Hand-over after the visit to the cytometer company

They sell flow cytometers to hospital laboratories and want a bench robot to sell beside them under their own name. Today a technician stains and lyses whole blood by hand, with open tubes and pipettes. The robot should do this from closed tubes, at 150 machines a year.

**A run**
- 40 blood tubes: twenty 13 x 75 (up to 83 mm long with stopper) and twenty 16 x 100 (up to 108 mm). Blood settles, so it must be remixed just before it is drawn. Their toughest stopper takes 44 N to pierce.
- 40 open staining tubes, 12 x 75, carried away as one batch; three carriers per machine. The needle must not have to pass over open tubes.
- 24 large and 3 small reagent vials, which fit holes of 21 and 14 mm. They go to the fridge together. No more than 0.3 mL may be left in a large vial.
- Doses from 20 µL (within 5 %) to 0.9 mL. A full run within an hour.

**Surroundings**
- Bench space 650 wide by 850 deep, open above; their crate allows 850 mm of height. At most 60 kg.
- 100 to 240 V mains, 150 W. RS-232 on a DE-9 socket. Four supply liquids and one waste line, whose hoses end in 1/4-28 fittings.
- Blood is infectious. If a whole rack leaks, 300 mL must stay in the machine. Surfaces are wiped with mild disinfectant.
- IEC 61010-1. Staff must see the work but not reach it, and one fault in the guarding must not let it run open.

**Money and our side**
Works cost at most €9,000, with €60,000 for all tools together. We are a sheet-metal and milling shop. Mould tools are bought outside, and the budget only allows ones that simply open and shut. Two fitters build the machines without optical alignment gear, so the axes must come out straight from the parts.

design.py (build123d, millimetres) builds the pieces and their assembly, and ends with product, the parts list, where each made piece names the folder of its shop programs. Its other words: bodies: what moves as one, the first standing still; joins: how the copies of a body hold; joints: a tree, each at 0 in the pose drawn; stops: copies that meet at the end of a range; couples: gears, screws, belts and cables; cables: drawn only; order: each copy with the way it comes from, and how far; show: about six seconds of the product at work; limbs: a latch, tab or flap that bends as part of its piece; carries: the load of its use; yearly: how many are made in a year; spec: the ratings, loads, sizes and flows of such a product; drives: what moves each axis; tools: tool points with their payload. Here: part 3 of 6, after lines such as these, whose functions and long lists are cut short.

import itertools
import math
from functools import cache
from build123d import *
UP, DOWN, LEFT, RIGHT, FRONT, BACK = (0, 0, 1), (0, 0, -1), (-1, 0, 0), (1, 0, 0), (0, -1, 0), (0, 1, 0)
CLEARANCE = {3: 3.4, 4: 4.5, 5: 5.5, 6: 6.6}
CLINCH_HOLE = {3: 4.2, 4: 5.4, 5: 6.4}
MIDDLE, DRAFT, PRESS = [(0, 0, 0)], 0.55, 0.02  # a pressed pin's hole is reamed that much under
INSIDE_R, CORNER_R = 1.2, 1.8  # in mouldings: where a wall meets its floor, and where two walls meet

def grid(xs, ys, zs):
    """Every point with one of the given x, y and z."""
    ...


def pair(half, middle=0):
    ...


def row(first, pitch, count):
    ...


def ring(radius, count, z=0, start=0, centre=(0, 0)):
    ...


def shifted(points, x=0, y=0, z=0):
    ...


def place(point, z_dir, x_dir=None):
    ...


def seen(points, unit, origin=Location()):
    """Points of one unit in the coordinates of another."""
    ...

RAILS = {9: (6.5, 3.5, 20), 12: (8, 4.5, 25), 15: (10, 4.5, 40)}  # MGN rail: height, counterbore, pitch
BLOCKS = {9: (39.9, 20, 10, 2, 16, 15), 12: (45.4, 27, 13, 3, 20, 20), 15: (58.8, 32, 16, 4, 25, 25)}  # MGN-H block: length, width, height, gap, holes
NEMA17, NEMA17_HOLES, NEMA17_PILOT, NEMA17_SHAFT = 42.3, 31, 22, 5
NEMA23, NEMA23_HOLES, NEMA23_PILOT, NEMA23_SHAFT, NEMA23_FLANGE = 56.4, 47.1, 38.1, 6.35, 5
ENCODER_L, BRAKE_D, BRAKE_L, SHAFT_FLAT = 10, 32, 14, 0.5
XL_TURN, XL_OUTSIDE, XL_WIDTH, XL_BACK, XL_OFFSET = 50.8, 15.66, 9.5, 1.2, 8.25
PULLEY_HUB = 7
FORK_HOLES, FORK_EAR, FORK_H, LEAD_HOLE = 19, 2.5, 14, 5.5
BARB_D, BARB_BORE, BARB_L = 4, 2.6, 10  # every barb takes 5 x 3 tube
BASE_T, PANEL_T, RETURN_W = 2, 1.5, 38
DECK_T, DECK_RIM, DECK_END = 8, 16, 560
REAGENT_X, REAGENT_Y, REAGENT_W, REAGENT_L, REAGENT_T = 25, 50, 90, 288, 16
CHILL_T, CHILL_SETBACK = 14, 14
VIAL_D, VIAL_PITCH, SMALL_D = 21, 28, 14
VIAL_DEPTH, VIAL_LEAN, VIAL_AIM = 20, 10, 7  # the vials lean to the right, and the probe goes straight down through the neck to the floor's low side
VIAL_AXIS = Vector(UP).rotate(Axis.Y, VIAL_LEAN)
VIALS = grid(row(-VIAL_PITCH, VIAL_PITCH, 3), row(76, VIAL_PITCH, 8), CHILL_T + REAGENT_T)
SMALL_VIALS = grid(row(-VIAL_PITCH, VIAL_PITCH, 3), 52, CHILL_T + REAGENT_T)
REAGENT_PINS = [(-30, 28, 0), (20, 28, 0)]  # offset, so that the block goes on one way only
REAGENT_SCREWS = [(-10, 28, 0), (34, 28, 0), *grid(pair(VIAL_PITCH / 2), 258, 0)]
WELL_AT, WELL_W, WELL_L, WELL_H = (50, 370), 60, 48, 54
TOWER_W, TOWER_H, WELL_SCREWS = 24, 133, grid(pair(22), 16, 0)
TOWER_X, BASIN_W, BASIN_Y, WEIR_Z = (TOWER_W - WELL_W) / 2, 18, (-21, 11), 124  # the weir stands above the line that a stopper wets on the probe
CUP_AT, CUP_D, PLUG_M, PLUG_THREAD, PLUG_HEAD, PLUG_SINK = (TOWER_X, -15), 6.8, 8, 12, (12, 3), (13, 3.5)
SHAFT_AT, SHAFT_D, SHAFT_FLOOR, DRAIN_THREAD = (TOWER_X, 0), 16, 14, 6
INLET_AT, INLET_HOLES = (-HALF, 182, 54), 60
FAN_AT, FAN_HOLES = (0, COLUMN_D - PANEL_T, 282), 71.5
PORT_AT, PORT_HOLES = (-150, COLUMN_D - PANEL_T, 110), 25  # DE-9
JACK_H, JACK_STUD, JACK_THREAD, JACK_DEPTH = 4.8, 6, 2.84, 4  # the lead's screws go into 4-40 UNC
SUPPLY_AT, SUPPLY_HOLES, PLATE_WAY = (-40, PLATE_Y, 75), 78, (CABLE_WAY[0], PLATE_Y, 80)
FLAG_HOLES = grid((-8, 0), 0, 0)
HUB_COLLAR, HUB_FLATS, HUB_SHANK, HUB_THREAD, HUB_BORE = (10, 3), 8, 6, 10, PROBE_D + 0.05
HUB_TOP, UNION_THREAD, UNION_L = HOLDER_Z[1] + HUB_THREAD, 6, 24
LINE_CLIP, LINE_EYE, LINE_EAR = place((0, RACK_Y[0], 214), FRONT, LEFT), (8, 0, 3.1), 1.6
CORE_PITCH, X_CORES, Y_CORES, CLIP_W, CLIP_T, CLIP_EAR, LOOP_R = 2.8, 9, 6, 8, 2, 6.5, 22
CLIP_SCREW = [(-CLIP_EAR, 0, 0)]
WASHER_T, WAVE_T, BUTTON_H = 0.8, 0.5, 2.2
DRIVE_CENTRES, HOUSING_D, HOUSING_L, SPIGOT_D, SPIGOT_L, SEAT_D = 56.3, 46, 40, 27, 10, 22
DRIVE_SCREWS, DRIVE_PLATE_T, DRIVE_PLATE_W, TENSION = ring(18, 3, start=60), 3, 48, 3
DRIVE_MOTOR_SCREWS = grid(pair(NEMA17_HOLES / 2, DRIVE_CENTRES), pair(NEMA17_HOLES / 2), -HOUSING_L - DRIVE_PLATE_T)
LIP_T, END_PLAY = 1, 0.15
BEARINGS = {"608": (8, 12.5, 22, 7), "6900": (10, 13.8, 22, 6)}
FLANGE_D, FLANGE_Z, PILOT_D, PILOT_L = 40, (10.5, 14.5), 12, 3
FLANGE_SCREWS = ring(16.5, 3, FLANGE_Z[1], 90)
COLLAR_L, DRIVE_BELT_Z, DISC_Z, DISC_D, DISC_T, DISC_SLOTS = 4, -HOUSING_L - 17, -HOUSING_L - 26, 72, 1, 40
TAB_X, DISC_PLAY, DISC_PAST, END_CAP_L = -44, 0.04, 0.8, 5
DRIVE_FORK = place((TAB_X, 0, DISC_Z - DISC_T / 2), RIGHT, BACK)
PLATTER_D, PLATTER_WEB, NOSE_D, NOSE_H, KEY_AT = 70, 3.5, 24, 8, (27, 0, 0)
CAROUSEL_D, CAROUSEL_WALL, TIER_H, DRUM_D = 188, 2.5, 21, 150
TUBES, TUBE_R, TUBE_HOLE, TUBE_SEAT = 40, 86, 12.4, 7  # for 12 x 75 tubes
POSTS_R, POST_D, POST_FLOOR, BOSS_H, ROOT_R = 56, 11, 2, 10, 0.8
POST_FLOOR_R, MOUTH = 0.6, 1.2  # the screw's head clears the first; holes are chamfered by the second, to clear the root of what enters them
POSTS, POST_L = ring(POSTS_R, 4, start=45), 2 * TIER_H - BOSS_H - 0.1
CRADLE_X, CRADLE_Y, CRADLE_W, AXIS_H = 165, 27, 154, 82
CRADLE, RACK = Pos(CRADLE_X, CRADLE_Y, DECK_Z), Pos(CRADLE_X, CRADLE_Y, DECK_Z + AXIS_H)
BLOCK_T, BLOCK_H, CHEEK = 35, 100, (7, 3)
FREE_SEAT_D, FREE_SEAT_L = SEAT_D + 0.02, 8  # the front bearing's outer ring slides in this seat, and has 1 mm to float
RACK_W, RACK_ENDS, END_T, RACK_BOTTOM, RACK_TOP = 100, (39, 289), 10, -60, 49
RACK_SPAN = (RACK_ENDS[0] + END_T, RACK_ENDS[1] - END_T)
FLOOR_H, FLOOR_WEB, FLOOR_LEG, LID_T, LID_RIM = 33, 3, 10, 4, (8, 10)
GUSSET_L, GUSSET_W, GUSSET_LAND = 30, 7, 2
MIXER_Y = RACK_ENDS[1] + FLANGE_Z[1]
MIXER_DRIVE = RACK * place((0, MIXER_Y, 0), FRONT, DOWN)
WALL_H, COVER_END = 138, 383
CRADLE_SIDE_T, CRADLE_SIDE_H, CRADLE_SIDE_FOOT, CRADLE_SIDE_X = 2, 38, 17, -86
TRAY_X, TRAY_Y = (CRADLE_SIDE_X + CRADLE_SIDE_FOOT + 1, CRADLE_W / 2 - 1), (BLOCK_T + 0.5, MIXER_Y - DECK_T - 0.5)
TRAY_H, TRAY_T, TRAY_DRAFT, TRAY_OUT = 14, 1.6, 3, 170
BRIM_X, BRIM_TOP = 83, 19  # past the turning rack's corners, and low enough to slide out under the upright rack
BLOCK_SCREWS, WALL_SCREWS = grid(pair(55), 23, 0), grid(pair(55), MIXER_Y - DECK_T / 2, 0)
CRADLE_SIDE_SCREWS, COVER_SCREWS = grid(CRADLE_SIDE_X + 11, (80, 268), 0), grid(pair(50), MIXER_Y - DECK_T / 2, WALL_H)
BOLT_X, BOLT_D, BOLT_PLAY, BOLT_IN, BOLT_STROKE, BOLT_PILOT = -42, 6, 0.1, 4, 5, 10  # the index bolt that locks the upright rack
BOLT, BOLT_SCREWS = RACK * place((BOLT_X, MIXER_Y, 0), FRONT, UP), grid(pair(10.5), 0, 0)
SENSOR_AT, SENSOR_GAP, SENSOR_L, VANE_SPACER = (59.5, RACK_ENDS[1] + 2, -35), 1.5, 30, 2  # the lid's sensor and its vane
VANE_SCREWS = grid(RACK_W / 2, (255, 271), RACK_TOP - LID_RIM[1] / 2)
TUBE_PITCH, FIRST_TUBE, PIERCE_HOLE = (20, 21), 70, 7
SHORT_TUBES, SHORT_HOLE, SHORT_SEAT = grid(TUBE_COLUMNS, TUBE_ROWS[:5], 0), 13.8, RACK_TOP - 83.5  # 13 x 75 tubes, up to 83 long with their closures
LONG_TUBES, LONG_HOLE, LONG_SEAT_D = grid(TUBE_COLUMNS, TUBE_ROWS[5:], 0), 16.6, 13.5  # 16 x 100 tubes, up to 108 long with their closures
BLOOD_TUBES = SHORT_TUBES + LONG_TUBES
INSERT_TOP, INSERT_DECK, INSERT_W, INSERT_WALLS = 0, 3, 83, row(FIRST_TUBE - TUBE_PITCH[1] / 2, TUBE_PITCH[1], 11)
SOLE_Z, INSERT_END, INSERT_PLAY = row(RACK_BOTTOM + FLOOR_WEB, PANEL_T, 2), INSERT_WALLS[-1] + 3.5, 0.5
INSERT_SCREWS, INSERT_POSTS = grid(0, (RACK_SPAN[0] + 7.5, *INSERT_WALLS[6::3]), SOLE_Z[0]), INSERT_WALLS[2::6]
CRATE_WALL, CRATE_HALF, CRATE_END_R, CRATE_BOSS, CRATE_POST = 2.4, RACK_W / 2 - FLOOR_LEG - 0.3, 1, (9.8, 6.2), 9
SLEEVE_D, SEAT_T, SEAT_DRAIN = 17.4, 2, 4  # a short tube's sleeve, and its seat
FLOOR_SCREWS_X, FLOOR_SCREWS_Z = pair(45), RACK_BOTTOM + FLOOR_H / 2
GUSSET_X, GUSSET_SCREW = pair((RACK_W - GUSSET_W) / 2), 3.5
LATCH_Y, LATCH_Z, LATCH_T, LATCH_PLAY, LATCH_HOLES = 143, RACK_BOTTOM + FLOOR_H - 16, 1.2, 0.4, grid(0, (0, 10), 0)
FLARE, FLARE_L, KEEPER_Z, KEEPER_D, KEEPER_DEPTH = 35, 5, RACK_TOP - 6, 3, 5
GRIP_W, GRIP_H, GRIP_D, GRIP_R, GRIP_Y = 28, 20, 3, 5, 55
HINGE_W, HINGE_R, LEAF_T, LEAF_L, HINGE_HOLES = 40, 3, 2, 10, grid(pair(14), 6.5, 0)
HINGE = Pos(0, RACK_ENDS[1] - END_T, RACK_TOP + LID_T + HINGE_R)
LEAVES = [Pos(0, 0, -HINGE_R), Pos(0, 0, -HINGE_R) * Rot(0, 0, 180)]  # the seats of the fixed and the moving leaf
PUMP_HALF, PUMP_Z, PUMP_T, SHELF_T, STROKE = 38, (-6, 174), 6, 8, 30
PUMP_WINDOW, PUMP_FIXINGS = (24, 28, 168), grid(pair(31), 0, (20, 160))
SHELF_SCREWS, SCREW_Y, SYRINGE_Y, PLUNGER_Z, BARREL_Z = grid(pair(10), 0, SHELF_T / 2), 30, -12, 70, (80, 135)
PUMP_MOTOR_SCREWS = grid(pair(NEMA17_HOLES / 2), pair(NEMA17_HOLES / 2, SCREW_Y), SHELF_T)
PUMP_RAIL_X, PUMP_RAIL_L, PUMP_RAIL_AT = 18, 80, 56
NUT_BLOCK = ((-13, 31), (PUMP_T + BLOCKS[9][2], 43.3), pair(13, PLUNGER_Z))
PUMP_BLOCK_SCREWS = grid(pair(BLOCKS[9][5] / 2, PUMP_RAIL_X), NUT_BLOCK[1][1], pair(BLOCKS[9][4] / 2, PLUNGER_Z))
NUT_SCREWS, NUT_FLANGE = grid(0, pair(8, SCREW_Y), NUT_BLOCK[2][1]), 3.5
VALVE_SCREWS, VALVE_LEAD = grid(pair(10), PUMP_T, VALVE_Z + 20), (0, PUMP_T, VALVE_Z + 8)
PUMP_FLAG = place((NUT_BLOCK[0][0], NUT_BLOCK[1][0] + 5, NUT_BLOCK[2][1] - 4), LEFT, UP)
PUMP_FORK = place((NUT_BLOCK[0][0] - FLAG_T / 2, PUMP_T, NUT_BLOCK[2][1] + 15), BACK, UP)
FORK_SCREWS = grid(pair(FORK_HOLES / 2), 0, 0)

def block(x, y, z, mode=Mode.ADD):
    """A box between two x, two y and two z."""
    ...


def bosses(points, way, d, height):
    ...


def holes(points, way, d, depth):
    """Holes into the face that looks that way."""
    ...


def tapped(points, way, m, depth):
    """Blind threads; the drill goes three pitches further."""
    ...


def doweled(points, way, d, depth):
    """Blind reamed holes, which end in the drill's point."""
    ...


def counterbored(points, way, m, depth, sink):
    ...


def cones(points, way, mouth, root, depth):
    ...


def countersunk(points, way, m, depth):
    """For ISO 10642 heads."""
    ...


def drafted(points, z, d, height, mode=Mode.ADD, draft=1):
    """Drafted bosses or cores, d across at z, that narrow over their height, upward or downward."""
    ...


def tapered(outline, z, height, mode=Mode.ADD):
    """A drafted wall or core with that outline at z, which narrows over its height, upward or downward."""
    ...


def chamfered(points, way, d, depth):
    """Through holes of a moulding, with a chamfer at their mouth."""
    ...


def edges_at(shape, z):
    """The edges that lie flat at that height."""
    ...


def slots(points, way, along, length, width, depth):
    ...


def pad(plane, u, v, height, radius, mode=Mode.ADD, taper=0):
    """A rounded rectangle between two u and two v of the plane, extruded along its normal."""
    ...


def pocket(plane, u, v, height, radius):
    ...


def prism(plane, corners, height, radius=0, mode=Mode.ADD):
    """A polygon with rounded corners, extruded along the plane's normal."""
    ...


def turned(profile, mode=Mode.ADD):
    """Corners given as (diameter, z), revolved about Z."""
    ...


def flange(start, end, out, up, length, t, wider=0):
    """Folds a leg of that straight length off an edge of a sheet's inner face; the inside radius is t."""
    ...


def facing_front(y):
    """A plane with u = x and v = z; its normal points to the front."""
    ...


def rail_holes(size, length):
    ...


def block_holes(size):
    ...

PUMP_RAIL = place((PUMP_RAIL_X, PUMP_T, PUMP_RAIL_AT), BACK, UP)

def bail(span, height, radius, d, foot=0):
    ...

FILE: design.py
# ---- Rotary drive
def make_drive_housing():
    """One straight seat for both bearings; the spigot rises through the deck as a splash lip."""
    spigot, lip = SPIGOT_D - 0.04, SPIGOT_L - LIP_T
    with BuildPart() as housing:
        turned([(SEAT_D + 1, -HOUSING_L), (HOUSING_D, -HOUSING_L), (HOUSING_D, 0), (spigot, 0), (spigot, SPIGOT_L - 0.5), (spigot - 1, SPIGOT_L),
                (19, SPIGOT_L), (19, lip), (SEAT_D, lip), (SEAT_D, 0.5 - HOUSING_L)])
        holes(DRIVE_SCREWS, UP, CLEARANCE[4], HOUSING_L)
    return housing.part


def sleeve(outside, bore, length):
    with BuildPart() as spacer:
        turned([(bore, 0), (outside - 0.6, 0), (outside, 0.3), (outside, length - 0.3), (outside - 0.6, length), (bore, length)])
    return spacer.part


SLEEVE_L = HOUSING_L + SPIGOT_L - LIP_T - BEARINGS["608"][3] - END_PLAY


def make_carousel_sleeve():
    return sleeve(SEAT_D - 0.2, 19, SLEEVE_L - BEARINGS["6900"][3])


def make_rack_sleeve():
    return sleeve(SEAT_D - 0.2, 19, SLEEVE_L)


def make_pulley_collar():
    return sleeve(12, 8.1, COLLAR_L)


def make_trunnion_collar():
    """The front bearing's inner ring is pressed up to it, before the cradle's block slides over the outer ring."""
    return sleeve(12, 8.1, COLLAR_L)


def make_spindle_cap():
    """Bears on the code disc; its recess clears the spindle's end by more than the stack can vary."""
    recess = DISC_PAST + 1.2
    with BuildPart() as cap:
        turned([(8.2, 0), (13.4, 0), (14, 0.3), (14, END_CAP_L - 0.3), (13.4, END_CAP_L), (CLEARANCE[4], END_CAP_L), (CLEARANCE[4], recess + 0.67), (8.2, recess)])
    return cap.part


SPINDLE_END, SPINDLE_SHOULDER, SPINDLE_NECK, SPINDLE_THREAD = DISC_Z - DISC_T - DISC_PAST, BEARINGS["608"][3] - HOUSING_L, FLANGE_Z[0] - 1.2, 10


def make_spindle():
    """The end screw draws cap, disc, pulley, collar and inner ring against the shoulder."""
    shoulder, top = SPINDLE_SHOULDER, FLANGE_Z[1] + PILOT_L
    with BuildPart() as spindle:
        turned([(0, SPINDLE_END), (7.4, SPINDLE_END), (8, SPINDLE_END + 0.3), (8, shoulder), (9.6, shoulder), (10, shoulder + 0.2), (10, SPINDLE_NECK),
                (13, SPINDLE_NECK), (13, FLANGE_Z[0]), (FLANGE_D, FLANGE_Z[0]), (FLANGE_D, FLANGE_Z[1]), (PILOT_D - 0.03, FLANGE_Z[1]), (PILOT_D - 0.03, top - 0.5), (PILOT_D - 1.03, top), (0, top)])
        block(pair(5), (4 - SHAFT_FLAT, 5), (SPINDLE_END, -HOUSING_L - COLLAR_L), Mode.SUBTRACT)
        holes(FLANGE_SCREWS, UP, 3, FLANGE_Z[1] - FLANGE_Z[0])
        tapped([(0, 0, SPINDLE_END)], DOWN, 4, SPINDLE_THREAD)
    return spindle.part


def make_drive_plate():
    """Retains the bearings, carries the motor in slots, and the light fork on its tab."""
    t, top, half = DRIVE_PLATE_T, -HOUSING_L, DRIVE_PLATE_W / 2
    with BuildPart() as plate:
        block((TAB_X + t, DRIVE_CENTRES + 23), pair(half), (top - t, top))
        fillet(plate.edges().filter_by(Axis.Z).group_by(Axis.X)[-1], 4)
        flange((TAB_X + t, -half, top - t), (TAB_X + t, half, top - t), LEFT, DOWN, top - 2 * t - DISC_Z + 8, t)
        holes([(0, 0, top)], UP, 19, t)
        holes(shifted(DRIVE_SCREWS, z=top), UP, CLEARANCE[4], t)
        slots([(DRIVE_CENTRES, 0, top)], UP, RIGHT, TENSION, NEMA17_PILOT + 0.4, t)
        slots(DRIVE_MOTOR_SCREWS, DOWN, RIGHT, TENSION, CLEARANCE[3], t)
        holes(seen(FORK_SCREWS, DRIVE_FORK), RIGHT, 3, t)
    return plate.part


def disc_hole():
    """Fits the spindle and its flat."""
    radius = (BEARINGS["608"][0] + DISC_PLAY) / 2
    with BuildSketch() as hole:
        Circle(radius)
        with Locations((0, radius - SHAFT_FLAT)):
            Rectangle(6, 2, align=(Align.CENTER, Align.MIN), mode=Mode.SUBTRACT)
    return hole.sketch


def make_code_disc():
    """A slit for each tube place; the wide one is home."""
    with BuildPart() as disc:
        with BuildSketch():
            Circle(DISC_D / 2)
            with PolarLocations(DISC_D / 2 - 3.5, DISC_SLOTS):
                Rectangle(4, 1.5, mode=Mode.SUBTRACT)
            with Locations((3.5 - DISC_D / 2, 0)):
                Rectangle(4, 4, mode=Mode.SUBTRACT)
            add(disc_hole(), mode=Mode.SUBTRACT)
        extrude(amount=-DISC_T)
    return disc.part


# ---- Carousel
PLATTER_SCREWS = shifted(FLANGE_SCREWS, z=-FLANGE_Z[1])
PLATTER_SKIRT = DECK_T + 1 - FLANGE_Z[1] - PLATTER_WEB


def make_carousel_hub():
    """Its skirt hangs over the splash lip; nose and pin locate the carousel."""
    with BuildPart() as hub:
        turned([(PILOT_D, -PLATTER_WEB), (FLANGE_D + 2, -PLATTER_WEB), (FLANGE_D + 2, PLATTER_SKIRT), (PLATTER_D, PLATTER_SKIRT), (PLATTER_D, -0.5), (PLATTER_D - 1, 0),
                (NOSE_D, 0), (NOSE_D, NOSE_H - 3), (NOSE_D - 4, NOSE_H), (PILOT_D, NOSE_H)])
        countersunk(PLATTER_SCREWS, UP, 3, PLATTER_WEB)
        holes([KEY_AT], UP, 4 - PRESS, -PLATTER_SKIRT)
    return hub.part


def make_carousel_base():
    w = CAROUSEL_WALL
    with BuildPart() as base:
        drafted(MIDDLE, 0, CAROUSEL_D, w)
        drafted(POSTS, w, 6.5, BOSS_H)
        fillet(base.edges().filter_by(GeomType.CIRCLE).group_by(Axis.Z)[1].group_by(SortBy.RADIUS)[0], ROOT_R)
        drafted(POSTS, w + BOSS_H, 2.4, -BOSS_H, Mode.SUBTRACT, DRAFT)
        holes(ring(TUBE_R, TUBES), DOWN, TUBE_SEAT, w)
        chamfered(MIDDLE, DOWN, NOSE_D + 0.4, w)
        chamfered([KEY_AT], DOWN, 4.4, w)
    return base.part


def make_carousel_tier():
    """A ring of tube holes on a collar; origin on its top."""
    w = CAROUSEL_WALL
    with BuildPart() as tier:
        drafted(MIDDLE, 0, CAROUSEL_D, -w)
        drafted(MIDDLE, -w, DRUM_D, w - TIER_H, draft=DRAFT)
        drafted(MIDDLE, -TIER_H, DRUM_D - 3.6, TIER_H - w, Mode.SUBTRACT, DRAFT)
        fillet(tier.edges().filter_by(GeomType.CIRCLE).group_by(Axis.Z)[1].sort_by(SortBy.RADIUS)[:2], ROOT_R)
        holes(ring(TUBE_R, TUBES), UP, TUBE_HOLE, w)
        chamfered(POSTS, UP, POST_D + 0.3, w)
        holes(MIDDLE, UP, 80, w)
    return tier.part


def make_carousel_cap():
    """Four hollow posts clock the tiers and reach down to the base; nose and peg take the next carousel. Origin on its underside."""
    w = CAROUSEL_WALL
    with BuildPart() as cap:
        drafted(MIDDLE, 0, DRUM_D, w)
        drafted(MIDDLE, w, NOSE_D, NOSE_H, draft=3)
        drafted([KEY_AT], w, 4, 4, draft=3)
        drafted(POSTS, 0, POST_D, -POST_L, draft=DRAFT)
        fillet((edges_at(cap, 0) + edges_at(cap, w)).filter_by(lambda edge: edge.radius < NOSE_D), INSIDE_R)
        fillet(edges_at(cap, w + NOSE_H), INSIDE_R + 2)
        drafted(MIDDLE, 0, NOSE_D - 4, NOSE_H + 0.5, Mode.SUBTRACT, 3)
        fillet(edges_at(cap, NOSE_H + 0.5), INSIDE_R)
        drafted(POSTS, w, POST_D - 3.6, POST_FLOOR - w - POST_L, Mode.SUBTRACT, DRAFT)
        fillet(edges_at(cap, POST_FLOOR - POST_L), POST_FLOOR_R)
        holes(shifted(POSTS, z=-POST_L), DOWN, 3.2, POST_FLOOR)
    return cap.part


# ---- Reagent block and wash well
def vial_floors(mouths):
    return [tuple(Vector(mouth) - VIAL_AXIS * VIAL_DEPTH) for mouth in mouths]


def vial_seats():
    """Leaning pockets through the block and into the chill plate; the probe leaves 0.2 mL in a large vial."""
    for mouths, d in ((VIALS, VIAL_D), (SMALL_VIALS, SMALL_D)):
        holes(vial_floors(mouths), -VIAL_AXIS, d, 2 * VIAL_DEPTH)


def make_reagent_block():
    with BuildPart() as top:
        pad(Plane.XY.offset(CHILL_T), pair(REAGENT_W / 2), (0, REAGENT_L), REAGENT_T, 4)
        vial_seats()
        tapped(shifted(REAGENT_SCREWS, z=CHILL_T), DOWN, 4, 10)
    return top.part


def make_chill_plate():
    """Keeps the vials cold."""
    with BuildPart() as plate:
        pad(Plane.XY, pair(REAGENT_W / 2 - 1), (CHILL_SETBACK, REAGENT_L), CHILL_T, 4)
        vial_seats()
        counterbored(REAGENT_SCREWS, DOWN, 4, CHILL_T, 6)
        holes(REAGENT_PINS, DOWN, 4.3, 10)
    return plate.part


def make_wash_well():
    """The probe empties itself into the wide shaft, which the waste pump drains. In the narrow cup clean liquid then rises round it, and spills through the basin into the shaft.
    A wash takes 12 mL; shaft and basin hold 27, and before each wash the probe's level sensor tries whether the shaft is empty."""
    # It is bedded in silicone, which seals the deck's hole; that isn't drawn
    half = WELL_W / 2
    with BuildPart() as well:
        prism(facing_front(WELL_L / 2), [(-half, 0), (half, 0), (half, WELL_H), (TOWER_W - half, WELL_H), (TOWER_W - half, TOWER_H), (-half, TOWER_H)], WELL_L)
        fillet(well.edges().filter_by(Axis.Y).group_by(Axis.Z)[1].sort_by(Axis.X)[0], 8.5)
        pocket(Plane.XY.offset(WEIR_Z), pair(BASIN_W / 2, TOWER_X), BASIN_Y, TOWER_H - WEIR_Z, 4.5)
        doweled([(*SHAFT_AT, WEIR_Z)], UP, SHAFT_D, WEIR_Z - SHAFT_FLOOR)
        holes([(*SHAFT_AT, 0)], DOWN, 6, SHAFT_FLOOR)
        for d, depth in ((CUP_D, WEIR_Z), (PLUG_M, PLUG_SINK[1] + PLUG_THREAD + 2), PLUG_SINK):
            holes([(*CUP_AT, 0)], DOWN, d, depth)
        tapped(WELL_SCREWS, DOWN, 4, 10)
    return well.part


# ---- Cradle and blood rack
def make_cradle_block():
    half, (cheek, proud) = CRADLE_W / 2, CHEEK
    with BuildPart() as end:
        prism(Plane.XZ, [(-half, 0), (half, 0), (half, BLOCK_H + proud), (half - cheek + proud, BLOCK_H + proud), (half - cheek - proud, BLOCK_H),
                         (cheek + proud - half, BLOCK_H), (cheek - proud - half, BLOCK_H + proud), (-half, BLOCK_H + proud)], -BLOCK_T)
        fillet(end.edges().filter_by(Axis.Y).group_by(Axis.Z)[1], 8.5)
        fillet(end.edges().filter_by(Axis.Y).group_by(Axis.Z)[-1], 1.5)
        for side in (-1, 1):
            pocket(facing_front(BLOCK_T), (side * 18, side * (half - 8)), (22, BLOCK_H - 8), BLOCK_T - 6, 8.5)
        holes([(0, BLOCK_T, AXIS_H)], BACK, FREE_SEAT_D, FREE_SEAT_L)
        cones([(0, BLOCK_T, AXIS_H)], BACK, FREE_SEAT_D + 1, FREE_SEAT_D, 0.5)
        holes([(0, BLOCK_T, AXIS_H)], BACK, 17, 13)
        tapped(BLOCK_SCREWS, DOWN, 5, 14)
    return end.part


def make_cradle_wall():
    y = MIXER_Y - DECK_T
    with BuildPart() as wall:
        block(pair(CRADLE_W / 2 - PANEL_T - 0.3), (y, MIXER_Y), (0, WALL_H))
        fillet(wall.edges().filter_by(Axis.Y).group_by(Axis.Z)[-1], 3)
        holes([(0, y, AXIS_H)], FRONT, SPIGOT_D, DECK_T)
        holes(seen(DRIVE_SCREWS, MIXER_DRIVE, CRADLE), BACK, 4, DECK_T)
        holes(seen(MIDDLE, BOLT, CRADLE), BACK, BOLT_PILOT, DECK_T)
        counterbored(seen(shifted(BOLT_SCREWS, z=DECK_T), BOLT, CRADLE), FRONT, 3, DECK_T, 3.5)
        holes([(SENSOR_AT[0], y, AXIS_H + SENSOR_AT[2])], FRONT, 8.3, DECK_T)
        tapped(WALL_SCREWS, DOWN, 4, 14)
        tapped(COVER_SCREWS, UP, 3, 7)
    return wall.part


def make_drive_cover():
    t, half, y = PANEL_T, CRADLE_W / 2 - 2 * PANEL_T, (MIXER_Y - DECK_T, COVER_END)
    with BuildPart() as cover:
        block(pair(half), y, (WALL_H, WALL_H + t))
        for side in (-1, 1):
            flange((side * half, y[0], WALL_H), (side * half, y[1], WALL_H), (side, 0, 0), DOWN, WALL_H - t - 0.5, t)
        holes(COVER_SCREWS, DOWN, CLEARANCE[3], t)
    return cover.part

def make_cradle_side():
    """Runs from the wall to the front block, outside the tray's brim."""
    t, front, rear = CRADLE_SIDE_T, BLOCK_T + 0.3, MIXER_Y - DECK_T - 0.3
    face = CRADLE_SIDE_X + t
    with BuildPart() as side:
        prism(Plane.YZ.offset(face), [(front, 2 * t), (rear, 2 * t), (rear, CRADLE_SIDE_H), (front, CRADLE_SIDE_H)], -t)
        fillet(side.edges().filter_by(Axis.X).group_by(Axis.Z)[-1], 5)
        flange((face, front, 2 * t), (face, rear, 2 * t), DOWN, RIGHT, CRADLE_SIDE_FOOT - 2 * t, t)
        holes(CRADLE_SIDE_SCREWS, DOWN, CLEARANCE[4], t)
    return side.part


def tray_body(wall, above=0):
    """The tray's shape, that much inside its skin, and that much above its rim."""
    inset, level, reach, top = wall + 0.1, TRAY_H + wall, BRIM_X - wall, BRIM_TOP + above
    with BuildPart() as body:
        pad(Plane.XY.offset(level), *((low + inset, high - inset) for low, high in (TRAY_X, TRAY_Y)), -TRAY_H, 12 - wall, taper=TRAY_DRAFT)
        fillet(body.edges().group_by(Axis.Z)[0], 5 - wall)
        prism(facing_front(TRAY_Y[1] - wall), [(TRAY_X[0] + wall, level), (-reach, level + 1), (-reach, top), (reach, top), (reach, level + 1), (TRAY_X[1] - wall, level)], TRAY_Y[1] - TRAY_Y[0] - 2 * wall)
        fillet(body.edges().filter_by(Axis.Z), 5 - wall)
    return body.part


def make_drip_tray():
    """A seamless pan that holds all 40 tubes' blood, and slides out to the right. Its brim catches what drips off the turning rack."""
    with BuildPart() as tray:
        add(tray_body(0))
        add(tray_body(TRAY_T, 1), mode=Mode.SUBTRACT)
    return tray.part


def make_rack_front():
    y, half = RACK_ENDS[0], RACK_W / 2
    with BuildPart() as end:
        pad(facing_front(y), pair(half), (RACK_BOTTOM, RACK_TOP), -END_T, 2)
        holes([(0, y, 0)], FRONT, 8 - PRESS, END_T)
        counterbored(grid(FLOOR_SCREWS_X, y, FLOOR_SCREWS_Z), FRONT, 3, END_T, 3.5)
    return end.part


def make_rack_rear():
    y, half = RACK_ENDS[1], RACK_W / 2
    with BuildPart() as end:
        pad(facing_front(y), pair(half), (RACK_BOTTOM, RACK_TOP + LID_T), END_T, 2)
        holes([(0, y, 0)], BACK, PILOT_D, END_T)
        counterbored(shifted(seen(FLANGE_SCREWS, MIXER_DRIVE, RACK), y=-END_T), FRONT, 3, END_T, 3.5)
        counterbored(grid(FLOOR_SCREWS_X, y, FLOOR_SCREWS_Z) + GUSSET_SCREWS, BACK, 3, END_T, 3.5)
        holes([(BOLT_X, y, 0)], BACK, BOLT_D + BOLT_PLAY, BOLT_IN + 2)
        tapped(seen(HINGE_HOLES, HINGE * LEAVES[0]), UP, 3, 7)
    return end.part


LATCH = place((-RACK_W / 2, LATCH_Y, LATCH_Z), LEFT, FRONT)
GUSSETS = [Pos(x, RACK_SPAN[1], RACK_BOTTOM + FLOOR_H) for x in GUSSET_X]
GUSSET_SCREWS = [p for at in GUSSETS for p in seen([(0, END_T, GUSSET_SCREW)], at)]


def make_rack_gusset():
    """Rounds the corner between the floor's leg and the rear end; origin in that corner."""
    with BuildPart() as gusset:
        with BuildSketch(Plane.YZ):
            Rectangle(GUSSET_L, GUSSET_L, align=(Align.MAX, Align.MIN))
            with Locations((-GUSSET_L, GUSSET_L)):
                Circle(GUSSET_L - GUSSET_LAND, mode=Mode.SUBTRACT)
        extrude(amount=GUSSET_W / 2, both=True)
        tapped([(0, 0, GUSSET_SCREW)], BACK, 3, 6.5)
    return gusset.part


def make_rack_floor():
    """The heads of the carrier's screws locate in its small holes, and the long tubes' ends clear its large ones."""
    top = RACK_BOTTOM + FLOOR_H
    with BuildPart() as floor:
        block(pair(RACK_W / 2), RACK_SPAN, (RACK_BOTTOM, top))
        block(pair(RACK_W / 2 - FLOOR_LEG), RACK_SPAN, (RACK_BOTTOM + FLOOR_WEB, top), Mode.SUBTRACT)
        for y, way in zip(RACK_SPAN, (FRONT, BACK)):
            tapped(grid(FLOOR_SCREWS_X, y, FLOOR_SCREWS_Z), way, 3, 11)
        holes(seen(LATCH_HOLES, LATCH), LEFT, 3, FLOOR_LEG)
        holes(shifted(LONG_TUBES, z=RACK_BOTTOM), DOWN, LONG_SEAT_D, FLOOR_WEB)
        holes(INSERT_SCREWS, UP, 6.2, FLOOR_WEB)
    return floor.part


def crossing(bars, bosses_at=()):
    """Walls in plan, each between two x and two y, with bosses on them; their ends and the corners between them are round."""
    with BuildSketch() as plan:
        for x, y in bars:
            with Locations((sum(x) / 2, sum(y) / 2)):
                Rectangle(x[1] - x[0], y[1] - y[0])
        for x, y, _ in bosses_at:
            with Locations((x, y)):
                Circle(CRATE_BOSS[0] / 2)
        ends = [(x, y) for xs, ys in bars for x in xs for y in ys]
        at_end = lambda v: any(math.dist((v.X, v.Y), end) < 0.01 for end in ends)
        fillet([v for v in plan.vertices() if not at_end(v)], CORNER_R)
        fillet([v for v in plan.vertices() if at_end(v)], CRATE_END_R)
    return plan.sketch


def make_rack_insert():
    """With its sole it is the carrier, which lifts out for loading and cleaning; the shut lid keeps it in by its two posts.
    Under the deck, long tubes stand between the walls of a crate that is open at both sides, and short ones on the drained seats of sleeves."""
    low, under, half, (boss, core) = SOLE_Z[1], INSERT_TOP - INSERT_DECK, CRATE_WALL / 2, CRATE_BOSS
    walls = [(pair(CRATE_HALF), pair(half, y)) for y in INSERT_WALLS[6:]] + [(pair(half, x), (INSERT_WALLS[5], INSERT_WALLS[-1])) for x in pair(TUBE_PITCH[0])]
    crate, post = crossing(walls, INSERT_SCREWS[1:]), crossing([(pair(CRATE_POST / 2), pair(half)), (pair(half), pair(CRATE_POST / 2))])
    with BuildPart() as insert:
        pad(Plane.XY.offset(under), pair(INSERT_W / 2), (RACK_SPAN[0] + 1, INSERT_END), INSERT_DECK, 4)
        rim = edges_at(insert, under) + edges_at(insert, INSERT_TOP)
        tapered(crate, under, low - under)
        drafted(SHORT_TUBES, under, SLEEVE_D, low - under, draft=DRAFT)
        drafted(INSERT_SCREWS[:1], under, boss, low - under, draft=DRAFT)
        for y in INSERT_POSTS:
            tapered(Pos(0, y) * post, INSERT_TOP, RACK_TOP - INSERT_PLAY - INSERT_TOP)
        fillet([edge for z in (under, INSERT_TOP) for deck in insert.faces().filter_by(Plane.XY).filter_by_position(Axis.Z, z - 0.01, z + 0.01) for edge in deck.edges() if edge not in rim], INSIDE_R)
        drafted(SHORT_TUBES, INSERT_TOP, SHORT_HOLE, SHORT_SEAT - INSERT_TOP, Mode.SUBTRACT, DRAFT)
        drafted(SHORT_TUBES, low, SHORT_HOLE - 1, SHORT_SEAT - SEAT_T - low, Mode.SUBTRACT, DRAFT)
        drafted(INSERT_SCREWS, INSERT_TOP, core, low + 13.5 - INSERT_TOP, Mode.SUBTRACT, DRAFT)
        fillet(edges_at(insert, SHORT_SEAT) + edges_at(insert, SHORT_SEAT - SEAT_T) + edges_at(insert, low + 13.5), INSIDE_R)
        holes(shifted(SHORT_TUBES, z=SHORT_SEAT), UP, SEAT_DRAIN, SEAT_T)
        drafted(INSERT_SCREWS, low, 2.4, 11.5, Mode.SUBTRACT, DRAFT)
        drafted(LONG_TUBES, under - INSIDE_R, LONG_HOLE + 0.1, INSERT_DECK + INSIDE_R, Mode.SUBTRACT, DRAFT)
    return insert.part


def make_carrier_sole():
    """The long tubes centre in its holes."""
    with BuildPart() as sole:
        pad(Plane.XY.offset(SOLE_Z[0]), pair(RACK_W / 2 - FLOOR_LEG - INSERT_PLAY), (RACK_SPAN[0] + 2, INSERT_END), PANEL_T, 3)
        holes(shifted(LONG_TUBES, z=SOLE_Z[0]), DOWN, LONG_SEAT_D, PANEL_T)
        holes(INSERT_SCREWS, DOWN, 3.2, PANEL_T)
    return sole.part


KEEPER = (-RACK_W / 2, LATCH_Y, KEEPER_Z)
GRIP_FEET = grid(pair(GRIP_W / 2), GRIP_Y, RACK_TOP + LID_T)


def make_rack_lid():
    """Keeps the stoppers in while the rack is upside down, and strips the tube off the probe."""
    half, (rim, drop), rear = RACK_W / 2, LID_RIM, RACK_SPAN[1] - 0.5
    with BuildPart() as lid:
        block(pair(half), (RACK_ENDS[0] + 2, rear), (RACK_TOP, RACK_TOP + LID_T))
        for side in (-1, 1):
            block((side * half, side * (half - rim)), (RACK_SPAN[0] + 1, rear), (RACK_TOP - drop, RACK_TOP))
        holes(shifted(BLOOD_TUBES, z=RACK_TOP), DOWN, PIERCE_HOLE, LID_T)
        cones(shifted(BLOOD_TUBES, z=RACK_TOP + LID_T), UP, PIERCE_HOLE + 3, PIERCE_HOLE, 1.5)
        holes(seen(HINGE_HOLES, HINGE * LEAVES[1]), UP, 3, LID_T)
        holes(GRIP_FEET, UP, GRIP_D + 0.1, LID_T)
        doweled([KEEPER], LEFT, KEEPER_D - PRESS, KEEPER_DEPTH)
        holes(VANE_SCREWS, RIGHT, 3, rim)
    return lid.part


def make_lid_vane():
    """Hangs from the lid's right rim; its tab leaves the sensor's reach as soon as the lid stands higher than the latch catches."""
    t, (_, head, level), (_, sensor, middle) = PANEL_T, VANE_SCREWS[0], SENSOR_AT
    face, rear, (low, high) = RACK_W / 2 + VANE_SPACER + t, sensor - SENSOR_GAP - 2 * t, pair(7, middle)
    with BuildPart() as vane:
        prism(Plane.YZ.offset(face), [(rear, low), (rear, level + 5), (head - 6, level + 5), (head - 6, level - 5), (rear - 12, level - 20), (rear - 12, low)], -t)
        fillet([e for e in vane.edges().filter_by(Axis.X) if e.center().Y < rear - 1 or e.center().Z > high], 3)
        flange((face, rear, low), (face, rear, high), BACK, RIGHT, 9, t)
        holes(shifted(VANE_SCREWS, x=VANE_SPACER), LEFT, CLEARANCE[3], t)
    return vane.part


def make_lid_grip():
    with BuildPart() as grip:
        bail(GRIP_W, GRIP_H - GRIP_D / 2, GRIP_R, GRIP_D, LID_T)
    return grip.part


def make_lid_latch():
    """A leaf spring: the lid's pin pushes its flared end aside and snaps into the window; a thumb on the flare frees it. Origin at its lower screw."""
    reach, stem, head = KEEPER_Z + KEEPER_D / 2 + LATCH_PLAY - LATCH_Z, 5, 11
    top = reach + 4
    half = [(stem, -stem), (stem, reach - 44), (head, reach - 6), (head, top + 10)]
    bend = Axis((0, top, 5 * LATCH_T), RIGHT)
    with BuildPart() as strap:
        prism(Plane.XY, half + [(-x, y) for x, y in reversed(half)], LATCH_T, 4)
        split(bisect_by=Plane((0, top, 0), z_dir=FRONT))
        end = strap.faces().sort_by(Axis.Y)[-1]
        revolve(end, bend, FLARE)
        extrude(end.rotate(bend, FLARE), FLARE_L)
        fillet(strap.edges().sort_by(Axis.Y)[-4:].sort_by(SortBy.LENGTH)[:2], 2)
        prism(Plane.XY, [(-3, reach - 28), (3, reach - 28), (7.5, reach), (-7.5, reach)], LATCH_T, 2, Mode.SUBTRACT)
        holes(LATCH_HOLES, DOWN, CLEARANCE[3], LATCH_T)
    return strap.part


# ---- Syringe pump
def make_pump_plate():
    with BuildPart() as plate:
        pad(Plane.XZ, pair(PUMP_HALF), PUMP_Z, -PUMP_T, 4)
        slots([(0, 0, PLUNGER_Z - STROKE / 2)], FRONT, UP, STROKE + 4, 10, PUMP_T)
        holes(PUMP_FIXINGS, FRONT, 4, PUMP_T)
        countersunk(SHELF_SCREWS, FRONT, 4, PUMP_T)
        holes(seen(rail_holes(9, PUMP_RAIL_L), PUMP_RAIL) + seen(FORK_SCREWS, PUMP_FORK), BACK, 3, PUMP_T)
        holes(VALVE_SCREWS, BACK, CLEARANCE[3], PUMP_T)
        holes([VALVE_LEAD], BACK, LEAD_HOLE, PUMP_T)
    return plate.part


def make_pump_shelf():
    with BuildPart() as shelf:
        block(pair(23), (PUMP_T, SCREW_Y + 23), (0, SHELF_T))
        fillet(shelf.edges().filter_by(Axis.Z).group_by(Axis.Y)[-1], 4)
        holes([(0, SCREW_Y, 0)], DOWN, NEMA17_PILOT + 0.5, SHELF_T)
        holes(PUMP_MOTOR_SCREWS, UP, CLEARANCE[3] + 0.2, SHELF_T)
        tapped(shifted(SHELF_SCREWS, y=PUMP_T), FRONT, 4, 12)
    return shelf.part


def make_nut_block():
    _, (front, rear), (low, high) = NUT_BLOCK
    with BuildPart() as nut_block:
        block(*NUT_BLOCK)
        holes([(0, SCREW_Y, high)], UP, 10.5, high - low)
        holes(PUMP_BLOCK_SCREWS, BACK, CLEARANCE[3], rear - front)
        holes([(0, front, PLUNGER_Z)], FRONT, 4, SCREW_Y - front)
        tapped(NUT_SCREWS, UP, 3, 6)
        tapped(seen(FLAG_HOLES, PUMP_FLAG), LEFT, 3, 6.5)
    return nut_block.part


# ---- Bought parts, drawn to their catalogue sizes
def hexagon(flats, z, height, mode=Mode.ADD):
    with BuildSketch(Plane.XY.offset(z)) as outline:
        RegularPolygon(flats / 2, 6, major_radius=False)
    extrude(outline.sketch, height, mode=mode)


@cache
def standard(name):
    """A catalogue part by its name."""
    kind, size = name.split()
    d, length = ([float(v) for v in size.lstrip("M").split("x")] + [0])[:2]
    key = {3: 2.5, 4: 3, 5: 4, 6: 5}.get(d)
    point = [(0, -length), (0.77 * d, -length), (d, 0.12 * d - length)]
    with BuildPart() as part:
        if kind == "ISO4762":
            head = {3: 5.5, 4: 7, 5: 8.5, 6: 10}[d]
            turned([*point, (d, 0), (head, 0), (head, 0.9 * d), (0.9 * head, d), (0, d)])
            hexagon(key, d, -0.55 * d, Mode.SUBTRACT)
        elif kind == "ISO7380":
            turned([*point, (d, 0), (1.9 * d, 0), (1.9 * d, 0.08 * d), (1.55 * d, 0.35 * d), (0.9 * d, 0.55 * d), (0, 0.55 * d)])
            hexagon(key - 0.5, 0.55 * d, -0.35 * d, Mode.SUBTRACT)
        elif kind == "ISO10642":
            turned([*point, (d, -0.62 * d), (2.24 * d, 0), (0, 0)])
            hexagon(key - 0.5, 0, -0.37 * d, Mode.SUBTRACT)
        elif kind == "ISO4026":
            turned([*point, (d, 0), (0, 0)])
            hexagon(d / 2, 0, -0.4 * d, Mode.SUBTRACT)
        elif kind == "TAPPING":
            turned([(0, -length), (0.2 * d, -length), (d, 0.8 * d - length), (d, 0), (1.89 * d, 0), (1.89 * d, 0.48 * d), (1.25 * d, 0.83 * d), (0, 0.83 * d)])
        elif kind in ("ISO4032", "ISO4035"):
            height = {3: 2.4, 4: 3.2, 5: 4.7, 6: 3.2, 8: 4}[d]
            hexagon({3: 5.5, 4: 7, 5: 8, 6: 10, 8: 13}[d], 0, height)
            holes(MIDDLE, DOWN, d, height)
        elif kind in ("ISO7089", "NYLON"):
            bore, outside, t = {3: (3.2, 7, 0.5), 4: (4.3, 9, 0.8), 5: (5.3, 10, 1)}[d]
            turned([(bore, 0), (outside, 0), (outside, t), (bore, t)])
        elif kind == "DIN137":
            turned([(d + 0.3, 0), (2 * d + 1, 0), (2 * d + 1, WAVE_T), (d + 0.3, WAVE_T)])
        elif kind == "CLINCH":
            outside, t = {3: (6.3, 1.5), 4: (7.9, 2), 5: (8.7, 2)}[d]
            turned([(d, -0.9), (CLINCH_HOLE[d], -0.9), (CLINCH_HOLE[d], 0), (outside, 0), (outside, t), (d, t)])
        elif kind == "STANDOFF":
            turned([(d, 0), (CLINCH_HOLE[d], 0), (CLINCH_HOLE[d], length), (d, length)])
        elif kind == "STUD":
            turned([(0, 0), (d, 0), (d, length - 0.12 * d), (0.77 * d, length), (0, length)])
        elif kind == "FOOT":
            turned([(0, -length), (0.84 * d, -length), (d, 0), (0, 0)])
        elif kind == "MAGNET":
            turned([(0, 0), (d - 0.3, 0), (d, 0.2), (d, length - 0.2), (d - 0.3, length), (0, length)])
        else:
            turned([(0, 0), (0.8 * d, 0), (d, 0.1 * d), (d, length - 0.1 * d), (0.8 * d, length), (0, length)])
    return part.part


@cache
def bearing_ring(size, outer):
    bore, split_d, outside, width = BEARINGS[size]
    small, large = (split_d + 0.1, outside) if outer else (bore, split_d)
    with BuildPart() as race:
        turned([(small, 0), (large, 0), (large, width), (small, width)])
    return race.part


@cache
def guide_rail(size, length):
    height, sink, _ = RAILS[size]
    with BuildPart() as rail:
        block(pair(length / 2), pair(size / 2), (0, height))
        for side in (-1, 1):
            block(pair(length / 2), (side * size / 2, side * (size / 2 - 0.8)), (height - 2.6, height - 1.2), Mode.SUBTRACT)
        counterbored(shifted(rail_holes(size, length), z=height), UP, 3, height, sink)
    return rail.part


@cache
def guide_block(size):
    """With end caps and wipers; origin on the rail's seat."""
    length, width, height, gap, _, _ = BLOCKS[size]
    rail = RAILS[size][0]
    with BuildPart() as runner:
        block(pair(length / 2 - 5), pair(width / 2), (gap, height))
        block(pair(length / 2), pair(width / 2 - 0.3), (gap, height - 0.4))
        block(pair(length / 2), pair(size / 2 + 0.03), (0, rail + 0.03), Mode.SUBTRACT)
        for side in (-1, 1):
            block(pair(length / 2), (side * (size / 2 + 0.03), side * (size / 2 - 0.77)), (rail - 2.57, rail - 1.23))
        tapped(block_holes(size), UP, 3, BLOCK_THREAD[size])
    return runner.part


BLOCK_THREAD, NEMA17_THREAD, SUPPLY_THREAD = {9: 3, 12: 3.5, 15: 4}, 4.5, 3.5
NEMA17_THREADS = grid(pair(NEMA17_HOLES / 2), pair(NEMA17_HOLES / 2), 0)


@cache
def stepper_case(length, encoder=False, large=False, brake=False):
    """Face on z = 0, shaft up; the keyed sockets look toward +y."""
    size, pilot, shaft, rotor = (NEMA23, NEMA23_PILOT, NEMA23_SHAFT, 38) if large else (NEMA17, NEMA17_PILOT, NEMA17_SHAFT, 26)
    with BuildPart() as case:
        block(pair(size / 2), pair(size / 2), (-length, 0))
        chamfer(case.edges().filter_by(Axis.Z), 4 if not large else 1.5)
        bosses(MIDDLE, UP, pilot, 1.6)
        if large:
            corners = grid(pair(NEMA23_HOLES / 2), pair(NEMA23_HOLES / 2), -length)
            holes(corners, DOWN, 5.1, length)
            for x, y, _ in corners:
                pocket(Plane.XY.offset(-length), pair(8, x * 1.14), pair(8, y * 1.14), length - NEMA23_FLANGE, 4.5)
        else:
            holes(NEMA17_THREADS, UP, 3, NEMA17_THREAD)
        block(pair(8), (size / 2, size / 2 + 5), (2 - length, 9 - length))
        block(pair(6.5), (size / 2 + 1, size / 2 + 5), (3.2 - length, 7.8 - length), Mode.SUBTRACT)
        if brake:
            bosses([(0, 0, -length)], DOWN, BRAKE_D, BRAKE_L)
        if encoder:
            back = -length - brake * BRAKE_L
            bosses([(0, 0, back)], DOWN, 30, ENCODER_L)
            block(pair(8), (0, size / 2), (back - ENCODER_L, back))
            block(pair(6.5), (size / 2 - 4, size / 2), pair(2.5, back - ENCODER_L / 2), Mode.SUBTRACT)
        holes([(0, 0, 1.6)], UP, shaft + 0.06, length)
        holes([(0, 0, -8)], UP, rotor + 0.3, length - 16)
    return case.part


@cache
def stepper_rotor(length, out, large=False, screw=False):
    shaft, rotor = (NEMA23_SHAFT, 38) if large else (NEMA17_SHAFT, 26)
    with BuildPart() as rotor_part:
        turned([(0, 2 - length), (shaft, 2 - length), (shaft, 8.05 - length), (rotor, 8.05 - length), (rotor, -8.05), (shaft, -8.05), (shaft, out - 0.4), (shaft - 0.8, out), (0, out)])
        if screw:
            bosses([(0, 0, 2)], UP, 8, out - 2)
        else:
            block((shaft / 2 - SHAFT_FLAT, shaft), pair(shaft), (4, out), Mode.SUBTRACT)
    return rotor_part.part


def toothed_rim(teeth, outside, width, groove):
    """Teeth between two flanges, about z = 0."""
    with BuildSketch(Plane.XY.offset(-width / 2)) as rim:
        Circle(outside / 2)
        with PolarLocations(outside / 2, teeth, 180 / teeth):
            Circle(groove, mode=Mode.SUBTRACT)
    extrude(rim.sketch, width)
    bosses([(0, 0, width / 2)], UP, outside + 4.6, 1)
    bosses([(0, 0, -width / 2)], DOWN, outside + 4.6, 1)


def set_screw_z(width):
    return -(width + 1) / 2 - 1 - PULLEY_HUB / 2


@cache
def pulley(teeth, outside, width, bore, hub, nose=0):
    """Origin in the belt's middle, hub toward -z, set screw along +x."""
    low = -(width + 1) / 2 - 1
    with BuildPart() as wheel:
        toothed_rim(teeth, outside, width + 1, 1.1 if teeth == 10 else 0.6)
        bosses([(0, 0, low)], DOWN, hub, PULLEY_HUB)
        if nose:
            bosses([(0, 0, -low)], UP, hub, nose)
        holes([(0, 0, low - PULLEY_HUB)], DOWN, bore, 40)
        holes([(hub / 2, 0, set_screw_z(width))], RIGHT, 3, hub / 2)
    return wheel.part


@cache
def idler_wheel():
    with BuildPart() as wheel:
        toothed_rim(10, XL_OUTSIDE, XL_WIDTH + 1, 1.1)
        holes([(0, 0, 10)], UP, 8.05, 20)
    return wheel.part


@cache
def idler_axle():
    """Origin in the belt's middle; its M5 stud points to -z."""
    with BuildPart() as axle:
        turned([(0, -XL_OFFSET - 22), (5, -XL_OFFSET - 22), (5, -XL_OFFSET), (11, -XL_OFFSET), (11, -6.3), (8, -6.3), (8, 6.3), (11, 6.3), (11, 7.1), (0, 7.1)])
        hexagon(4, 7.1, -4, Mode.SUBTRACT)
    return axle.part


@cache
def belt(centres, first, second, back, width):
    """A toothed belt round wheels of those diameters at the origin and at x = centres."""  # only its back is drawn
    turn = math.acos((first - second) / 2 / centres)
    with BuildPart() as band:
        with BuildSketch(Plane.XY.offset(-width / 2)):
            for more, mode in ((back, Mode.ADD), (0, Mode.SUBTRACT)):
                (ax, ay), (bx, by) = [(x + (d / 2 + more) * math.cos(turn), (d / 2 + more) * math.sin(turn)) for x, d in ((0, first), (centres, second))]
                with BuildLine():
                    Line((ax, ay), (bx, by))
                    ThreePointArc((bx, by), (centres + second / 2 + more, 0), (bx, -by))
                    Line((bx, -by), (ax, -ay))
                    ThreePointArc((ax, -ay), (-first / 2 - more, 0), (ax, ay))
                make_face(mode=mode)
        extrude(amount=width)
    return band.part


@cache
def light_fork():
    """The vane passes along X."""
    with BuildPart() as fork:
        pad(Plane.XY, pair(13), pair(6.7), FORK_EAR, 2)
        block(pair(3.5), pair(6.7), (0, FORK_H))
        block(pair(3.5), pair(2.5), (6.5, FORK_H), Mode.SUBTRACT)
        holes(FORK_SCREWS, DOWN, 3.3, FORK_EAR)
    return fork.part


@cache
def studded(d, height, m, stud, taper=1):
    """A rubber buffer or foot with its threaded stud toward -z."""
    with BuildPart() as buffer:
        turned([(0, -stud), (m, -stud), (m, 0), (d, 0), (d, height - taper), (d - 2 * taper, height), (0, height)])
    return buffer.part


@cache
def hex_spacer(m, length, stud, depth):
    with BuildPart() as spacer:
        hexagon({3: 5.5, 4: 7}[m], 0, length)
        bosses(MIDDLE, DOWN, m, stud)
        holes([(0, 0, length)], UP, m, depth)
    return spacer.part


def square_nut():
    with BuildPart() as nut:
        block(pair(4), pair(4), (0, 4))
        holes(MIDDLE, DOWN, 5, 4)
    return nut.part


def bolt_case():
    """Face on z = 0, pilot up."""
    with BuildPart() as case:
        turned([(0, -42), (28, -42), (28, 0), (BOLT_PILOT - 0.04, 0), (BOLT_PILOT - 0.04, DECK_T - 0.5), (BOLT_PILOT - 1.04, DECK_T), (BOLT_D + 0.04, DECK_T),
                (BOLT_D + 0.04, -10), (11.1, -10), (11.1, -30 - BOLT_STROKE), (0, -30 - BOLT_STROKE)])
        holes(BOLT_SCREWS, UP, 3, 5)
    return case.part


def bolt_pin():
    """Drawn out, where its spring keeps it."""
    tip = FLANGE_Z[1] + BOLT_IN
    with BuildPart() as pin:
        turned([(0, -30), (11, -30), (11, -10), (BOLT_D, -10), (BOLT_D, tip - 1.5), (BOLT_D - 1.5, tip), (0, tip)])
    return pin.part


def hinge_half(moving):
    """A butt hinge about X, lying flat; the fixed leaf has the outer knuckles and the pin."""
    seat, knuckle, end = LEAVES[moving], HINGE_W / 6, [(-HINGE_W / 2, 0, 0)]
    with BuildPart() as half:
        pad(Plane(seat), pair(HINGE_W / 2), (0, LEAF_L), LEAF_T, 0.5)
        holes(seen(HINGE_HOLES, seat), DOWN, CLEARANCE[3], LEAF_T)
        if moving:
            holes(end, LEFT, 2 * HINGE_R + 0.4, HINGE_W)
            bosses([(-knuckle, 0, 0)], RIGHT, 2 * HINGE_R, 2 * knuckle)
            pad(Plane(seat), pair(knuckle), (0, LEAF_L), LEAF_T, 0.5)
            holes(end, LEFT, HINGE_R + 0.05, HINGE_W)
        else:
            holes([(-knuckle - 0.1, 0, 0)], LEFT, 2 * HINGE_R + 0.4, 2 * knuckle + 0.2)
            for side in (-1, 1):
                bosses([(side * (knuckle + 0.1), 0, 0)], (side, 0, 0), 2 * HINGE_R, HINGE_W / 2 - knuckle - 0.1)
            bosses(end, RIGHT, HINGE_R, HINGE_W)
    return half.part


@cache
def panel_piece(kind):
    """A lamp, a bulkhead union or a signal socket: head on z = 0, M8 thread through the panel."""
    inside = {"lamp": [(0, -18), (6, -18), (6, -10)], "union": [(BARB_BORE, -10 - BARB_L), (BARB_D, -10 - BARB_L), (BARB_D, -10)], "socket": [(0, -14), (6, -14), (6, -10)]}
    outside = {"lamp": [(12, 2.5), (7, 2.5), (7, 1.5), (5, 1.5), (3.5, 3.5), (0, 4)], "union": [(14, 5), (9, 5), (9, 12), (BARB_BORE, 12)], "socket": [(14, 3), (8, 3), (8, 10), (5.5, 10), (5.5, 3), (0, 3)]}
    with BuildPart() as piece:
        turned([*inside[kind], (8, -10), (8, 0), (14, 0), *outside[kind]])
    return piece.part


@cache
def grommet(hole, bore):
    """For a sheet from z = 0 up."""
    with BuildPart() as rubber:
        turned([(bore, -2), (hole + 4, -2), (hole + 4, 0), (hole, 0), (hole, PANEL_T), (hole + 1.6, PANEL_T), (hole, PANEL_T + 2), (bore, PANEL_T + 2)])
    return rubber.part


@cache
def tube(outside, bore, length):
    """A lock washer, a spacer or a bush, from z = 0 up."""
    with BuildPart() as plain:
        turned([(bore, 0), (outside, 0), (outside, length), (bore, length)])
    return plain.part


def line_clip():
    """A lined P-clip; origin under its screw."""
    eye = shifted([LINE_EYE], y=-3.5)
    with BuildPart() as clip:
        block((-3.5, LINE_EYE[0]), pair(3.5), (0, LINE_EAR))
        bosses(eye, BACK, 2 * LINE_EYE[2], 7)
        holes(eye, FRONT, 4.2, 7)
        holes(MIDDLE, DOWN, CLEARANCE[3], LINE_EAR)
    return clip.part


def probe_union():
    """With the line's flangeless nut in its upper port; origin on the floor of the lower one."""
    top = UNION_L - UNION_THREAD
    with BuildPart() as union:
        turned([(HUB_SHANK, -UNION_THREAD), (9, -UNION_THREAD), (9, top - 8), (6, top - 8), (6, top - 6), (8, top - 6), (8, top), (1.5, top), (1.5, 0), (HUB_SHANK, 0)])
    return union.part


@cache
def cable_clip(cores):
    with BuildPart() as clip:
        ear, tip = -CLIP_EAR - 4, cores * CORE_PITCH
        prism(Plane.XZ.offset(-CLIP_W / 2), [(ear, 0), (-0.2, 0), (-0.2, CORE_PITCH), (tip, CORE_PITCH), (tip, CORE_PITCH + 1.5), (-2.5, CORE_PITCH + 1.5), (-2.5, CLIP_T), (ear, CLIP_T)], CLIP_W)
        holes(CLIP_SCREW, DOWN, CLEARANCE[3], CLIP_T)
    return clip.part


def mains_inlet():
    """IEC 60320 C14 with fuse drawer and rocker; face toward +z, long way along X."""
    with BuildPart() as inlet:
        prism(Plane.XY, [(-36, -5), (-25, -16), (25, -16), (36, -5), (36, 5), (25, 16), (-25, 16), (-36, 5)], 4, 3)
        block(pair(23.5), pair(13.5), (-32, 0))
        prism(Plane.XY.offset(4), [(-21, -12), (-9, -12), (-5, -8), (-5, 8), (-9, 12), (-21, 12)], -17, mode=Mode.SUBTRACT)
        for x, y in ((-15, -7), (-15, 7), (-11, 0)):
            block(pair(2, x), pair(1, y), (-13, 1))
        block((-3, 5), pair(11), (4, 5))
        prism(Plane.YZ.offset(9), [(-9, 4), (9, 4), (9, 8), (0, 5.5), (-9, 5)], 12)
        holes(grid(pair(INLET_HOLES / 2), 0, 0), DOWN, CLEARANCE[3], 4)
    return inlet.part


def power_supply():
    """On z = 0, its terminals at the -x end."""
    with BuildPart() as supply:
        block((-65.5, 79.5), pair(48.5), (0, 30))
        block((-79.5, -65.5), pair(48.5), (0, 6))
        block((-78, -65.5), pair(34), (6, 18))
        holes(grid(-72, row(-28.5, 9.5, 7), 18), UP, 6, 3)
        holes(grid(pair(SUPPLY_HOLES / 2), 0, 0), DOWN, 3, SUPPLY_THREAD)
        for x in row(-52, 12, 11):
            block(pair(2, x), pair(38), (29, 30), Mode.SUBTRACT)
    return supply.part


def fan():
    with BuildPart() as blower:
        pad(Plane.XY, pair(40), pair(40), 25, 4)
        holes(MIDDLE, DOWN, 76, 25)
        bosses([(0, 0, 1)], UP, 32, 22)
        with Locations((0, 0, 2)):
            Box(78, 4, 2)
            Box(4, 78, 2)
        with Locations(*[Rot(0, 0, 360 * k / 7) * Pos(24, 0, 14) * Rot(50, 0, 0) for k in range(7)]):
            Box(23, 20, 1.2)
        holes(grid(pair(FAN_HOLES / 2), pair(FAN_HOLES / 2), 0), DOWN, CLEARANCE[4], 25)
    return blower.part


def serial_socket():
    with BuildPart() as socket:
        pad(Plane.XY, pair(15.5), pair(6.3), 4, 1)
        pad(Plane.XY, pair(8.2), pair(4), -6, 2)
        pad(Plane.XY, pair(9.5), pair(5.4), 12, 2)
        holes(grid(row(-5.5, 2.75, 5), 1.4, -6) + grid(row(-4.1, 2.75, 4), -1.4, -6), DOWN, 1.1, 4)
        holes(grid(pair(PORT_HOLES / 2), 0, 0), DOWN, 3, 4)
    return socket.part


def jack_screw():
    with BuildPart() as screw:
        hexagon(5, 0, JACK_H)
        bosses(MIDDLE, DOWN, 3, JACK_STUD)
        holes([(0, 0, JACK_H)], UP, JACK_THREAD, JACK_DEPTH)
    return screw.part


def barbs(tips, way, depth):
    """Hose barbs that point that way, bored to that depth."""
    bosses(tips, [-v for v in way], BARB_D, BARB_L)
    holes(tips, way, BARB_BORE, depth)
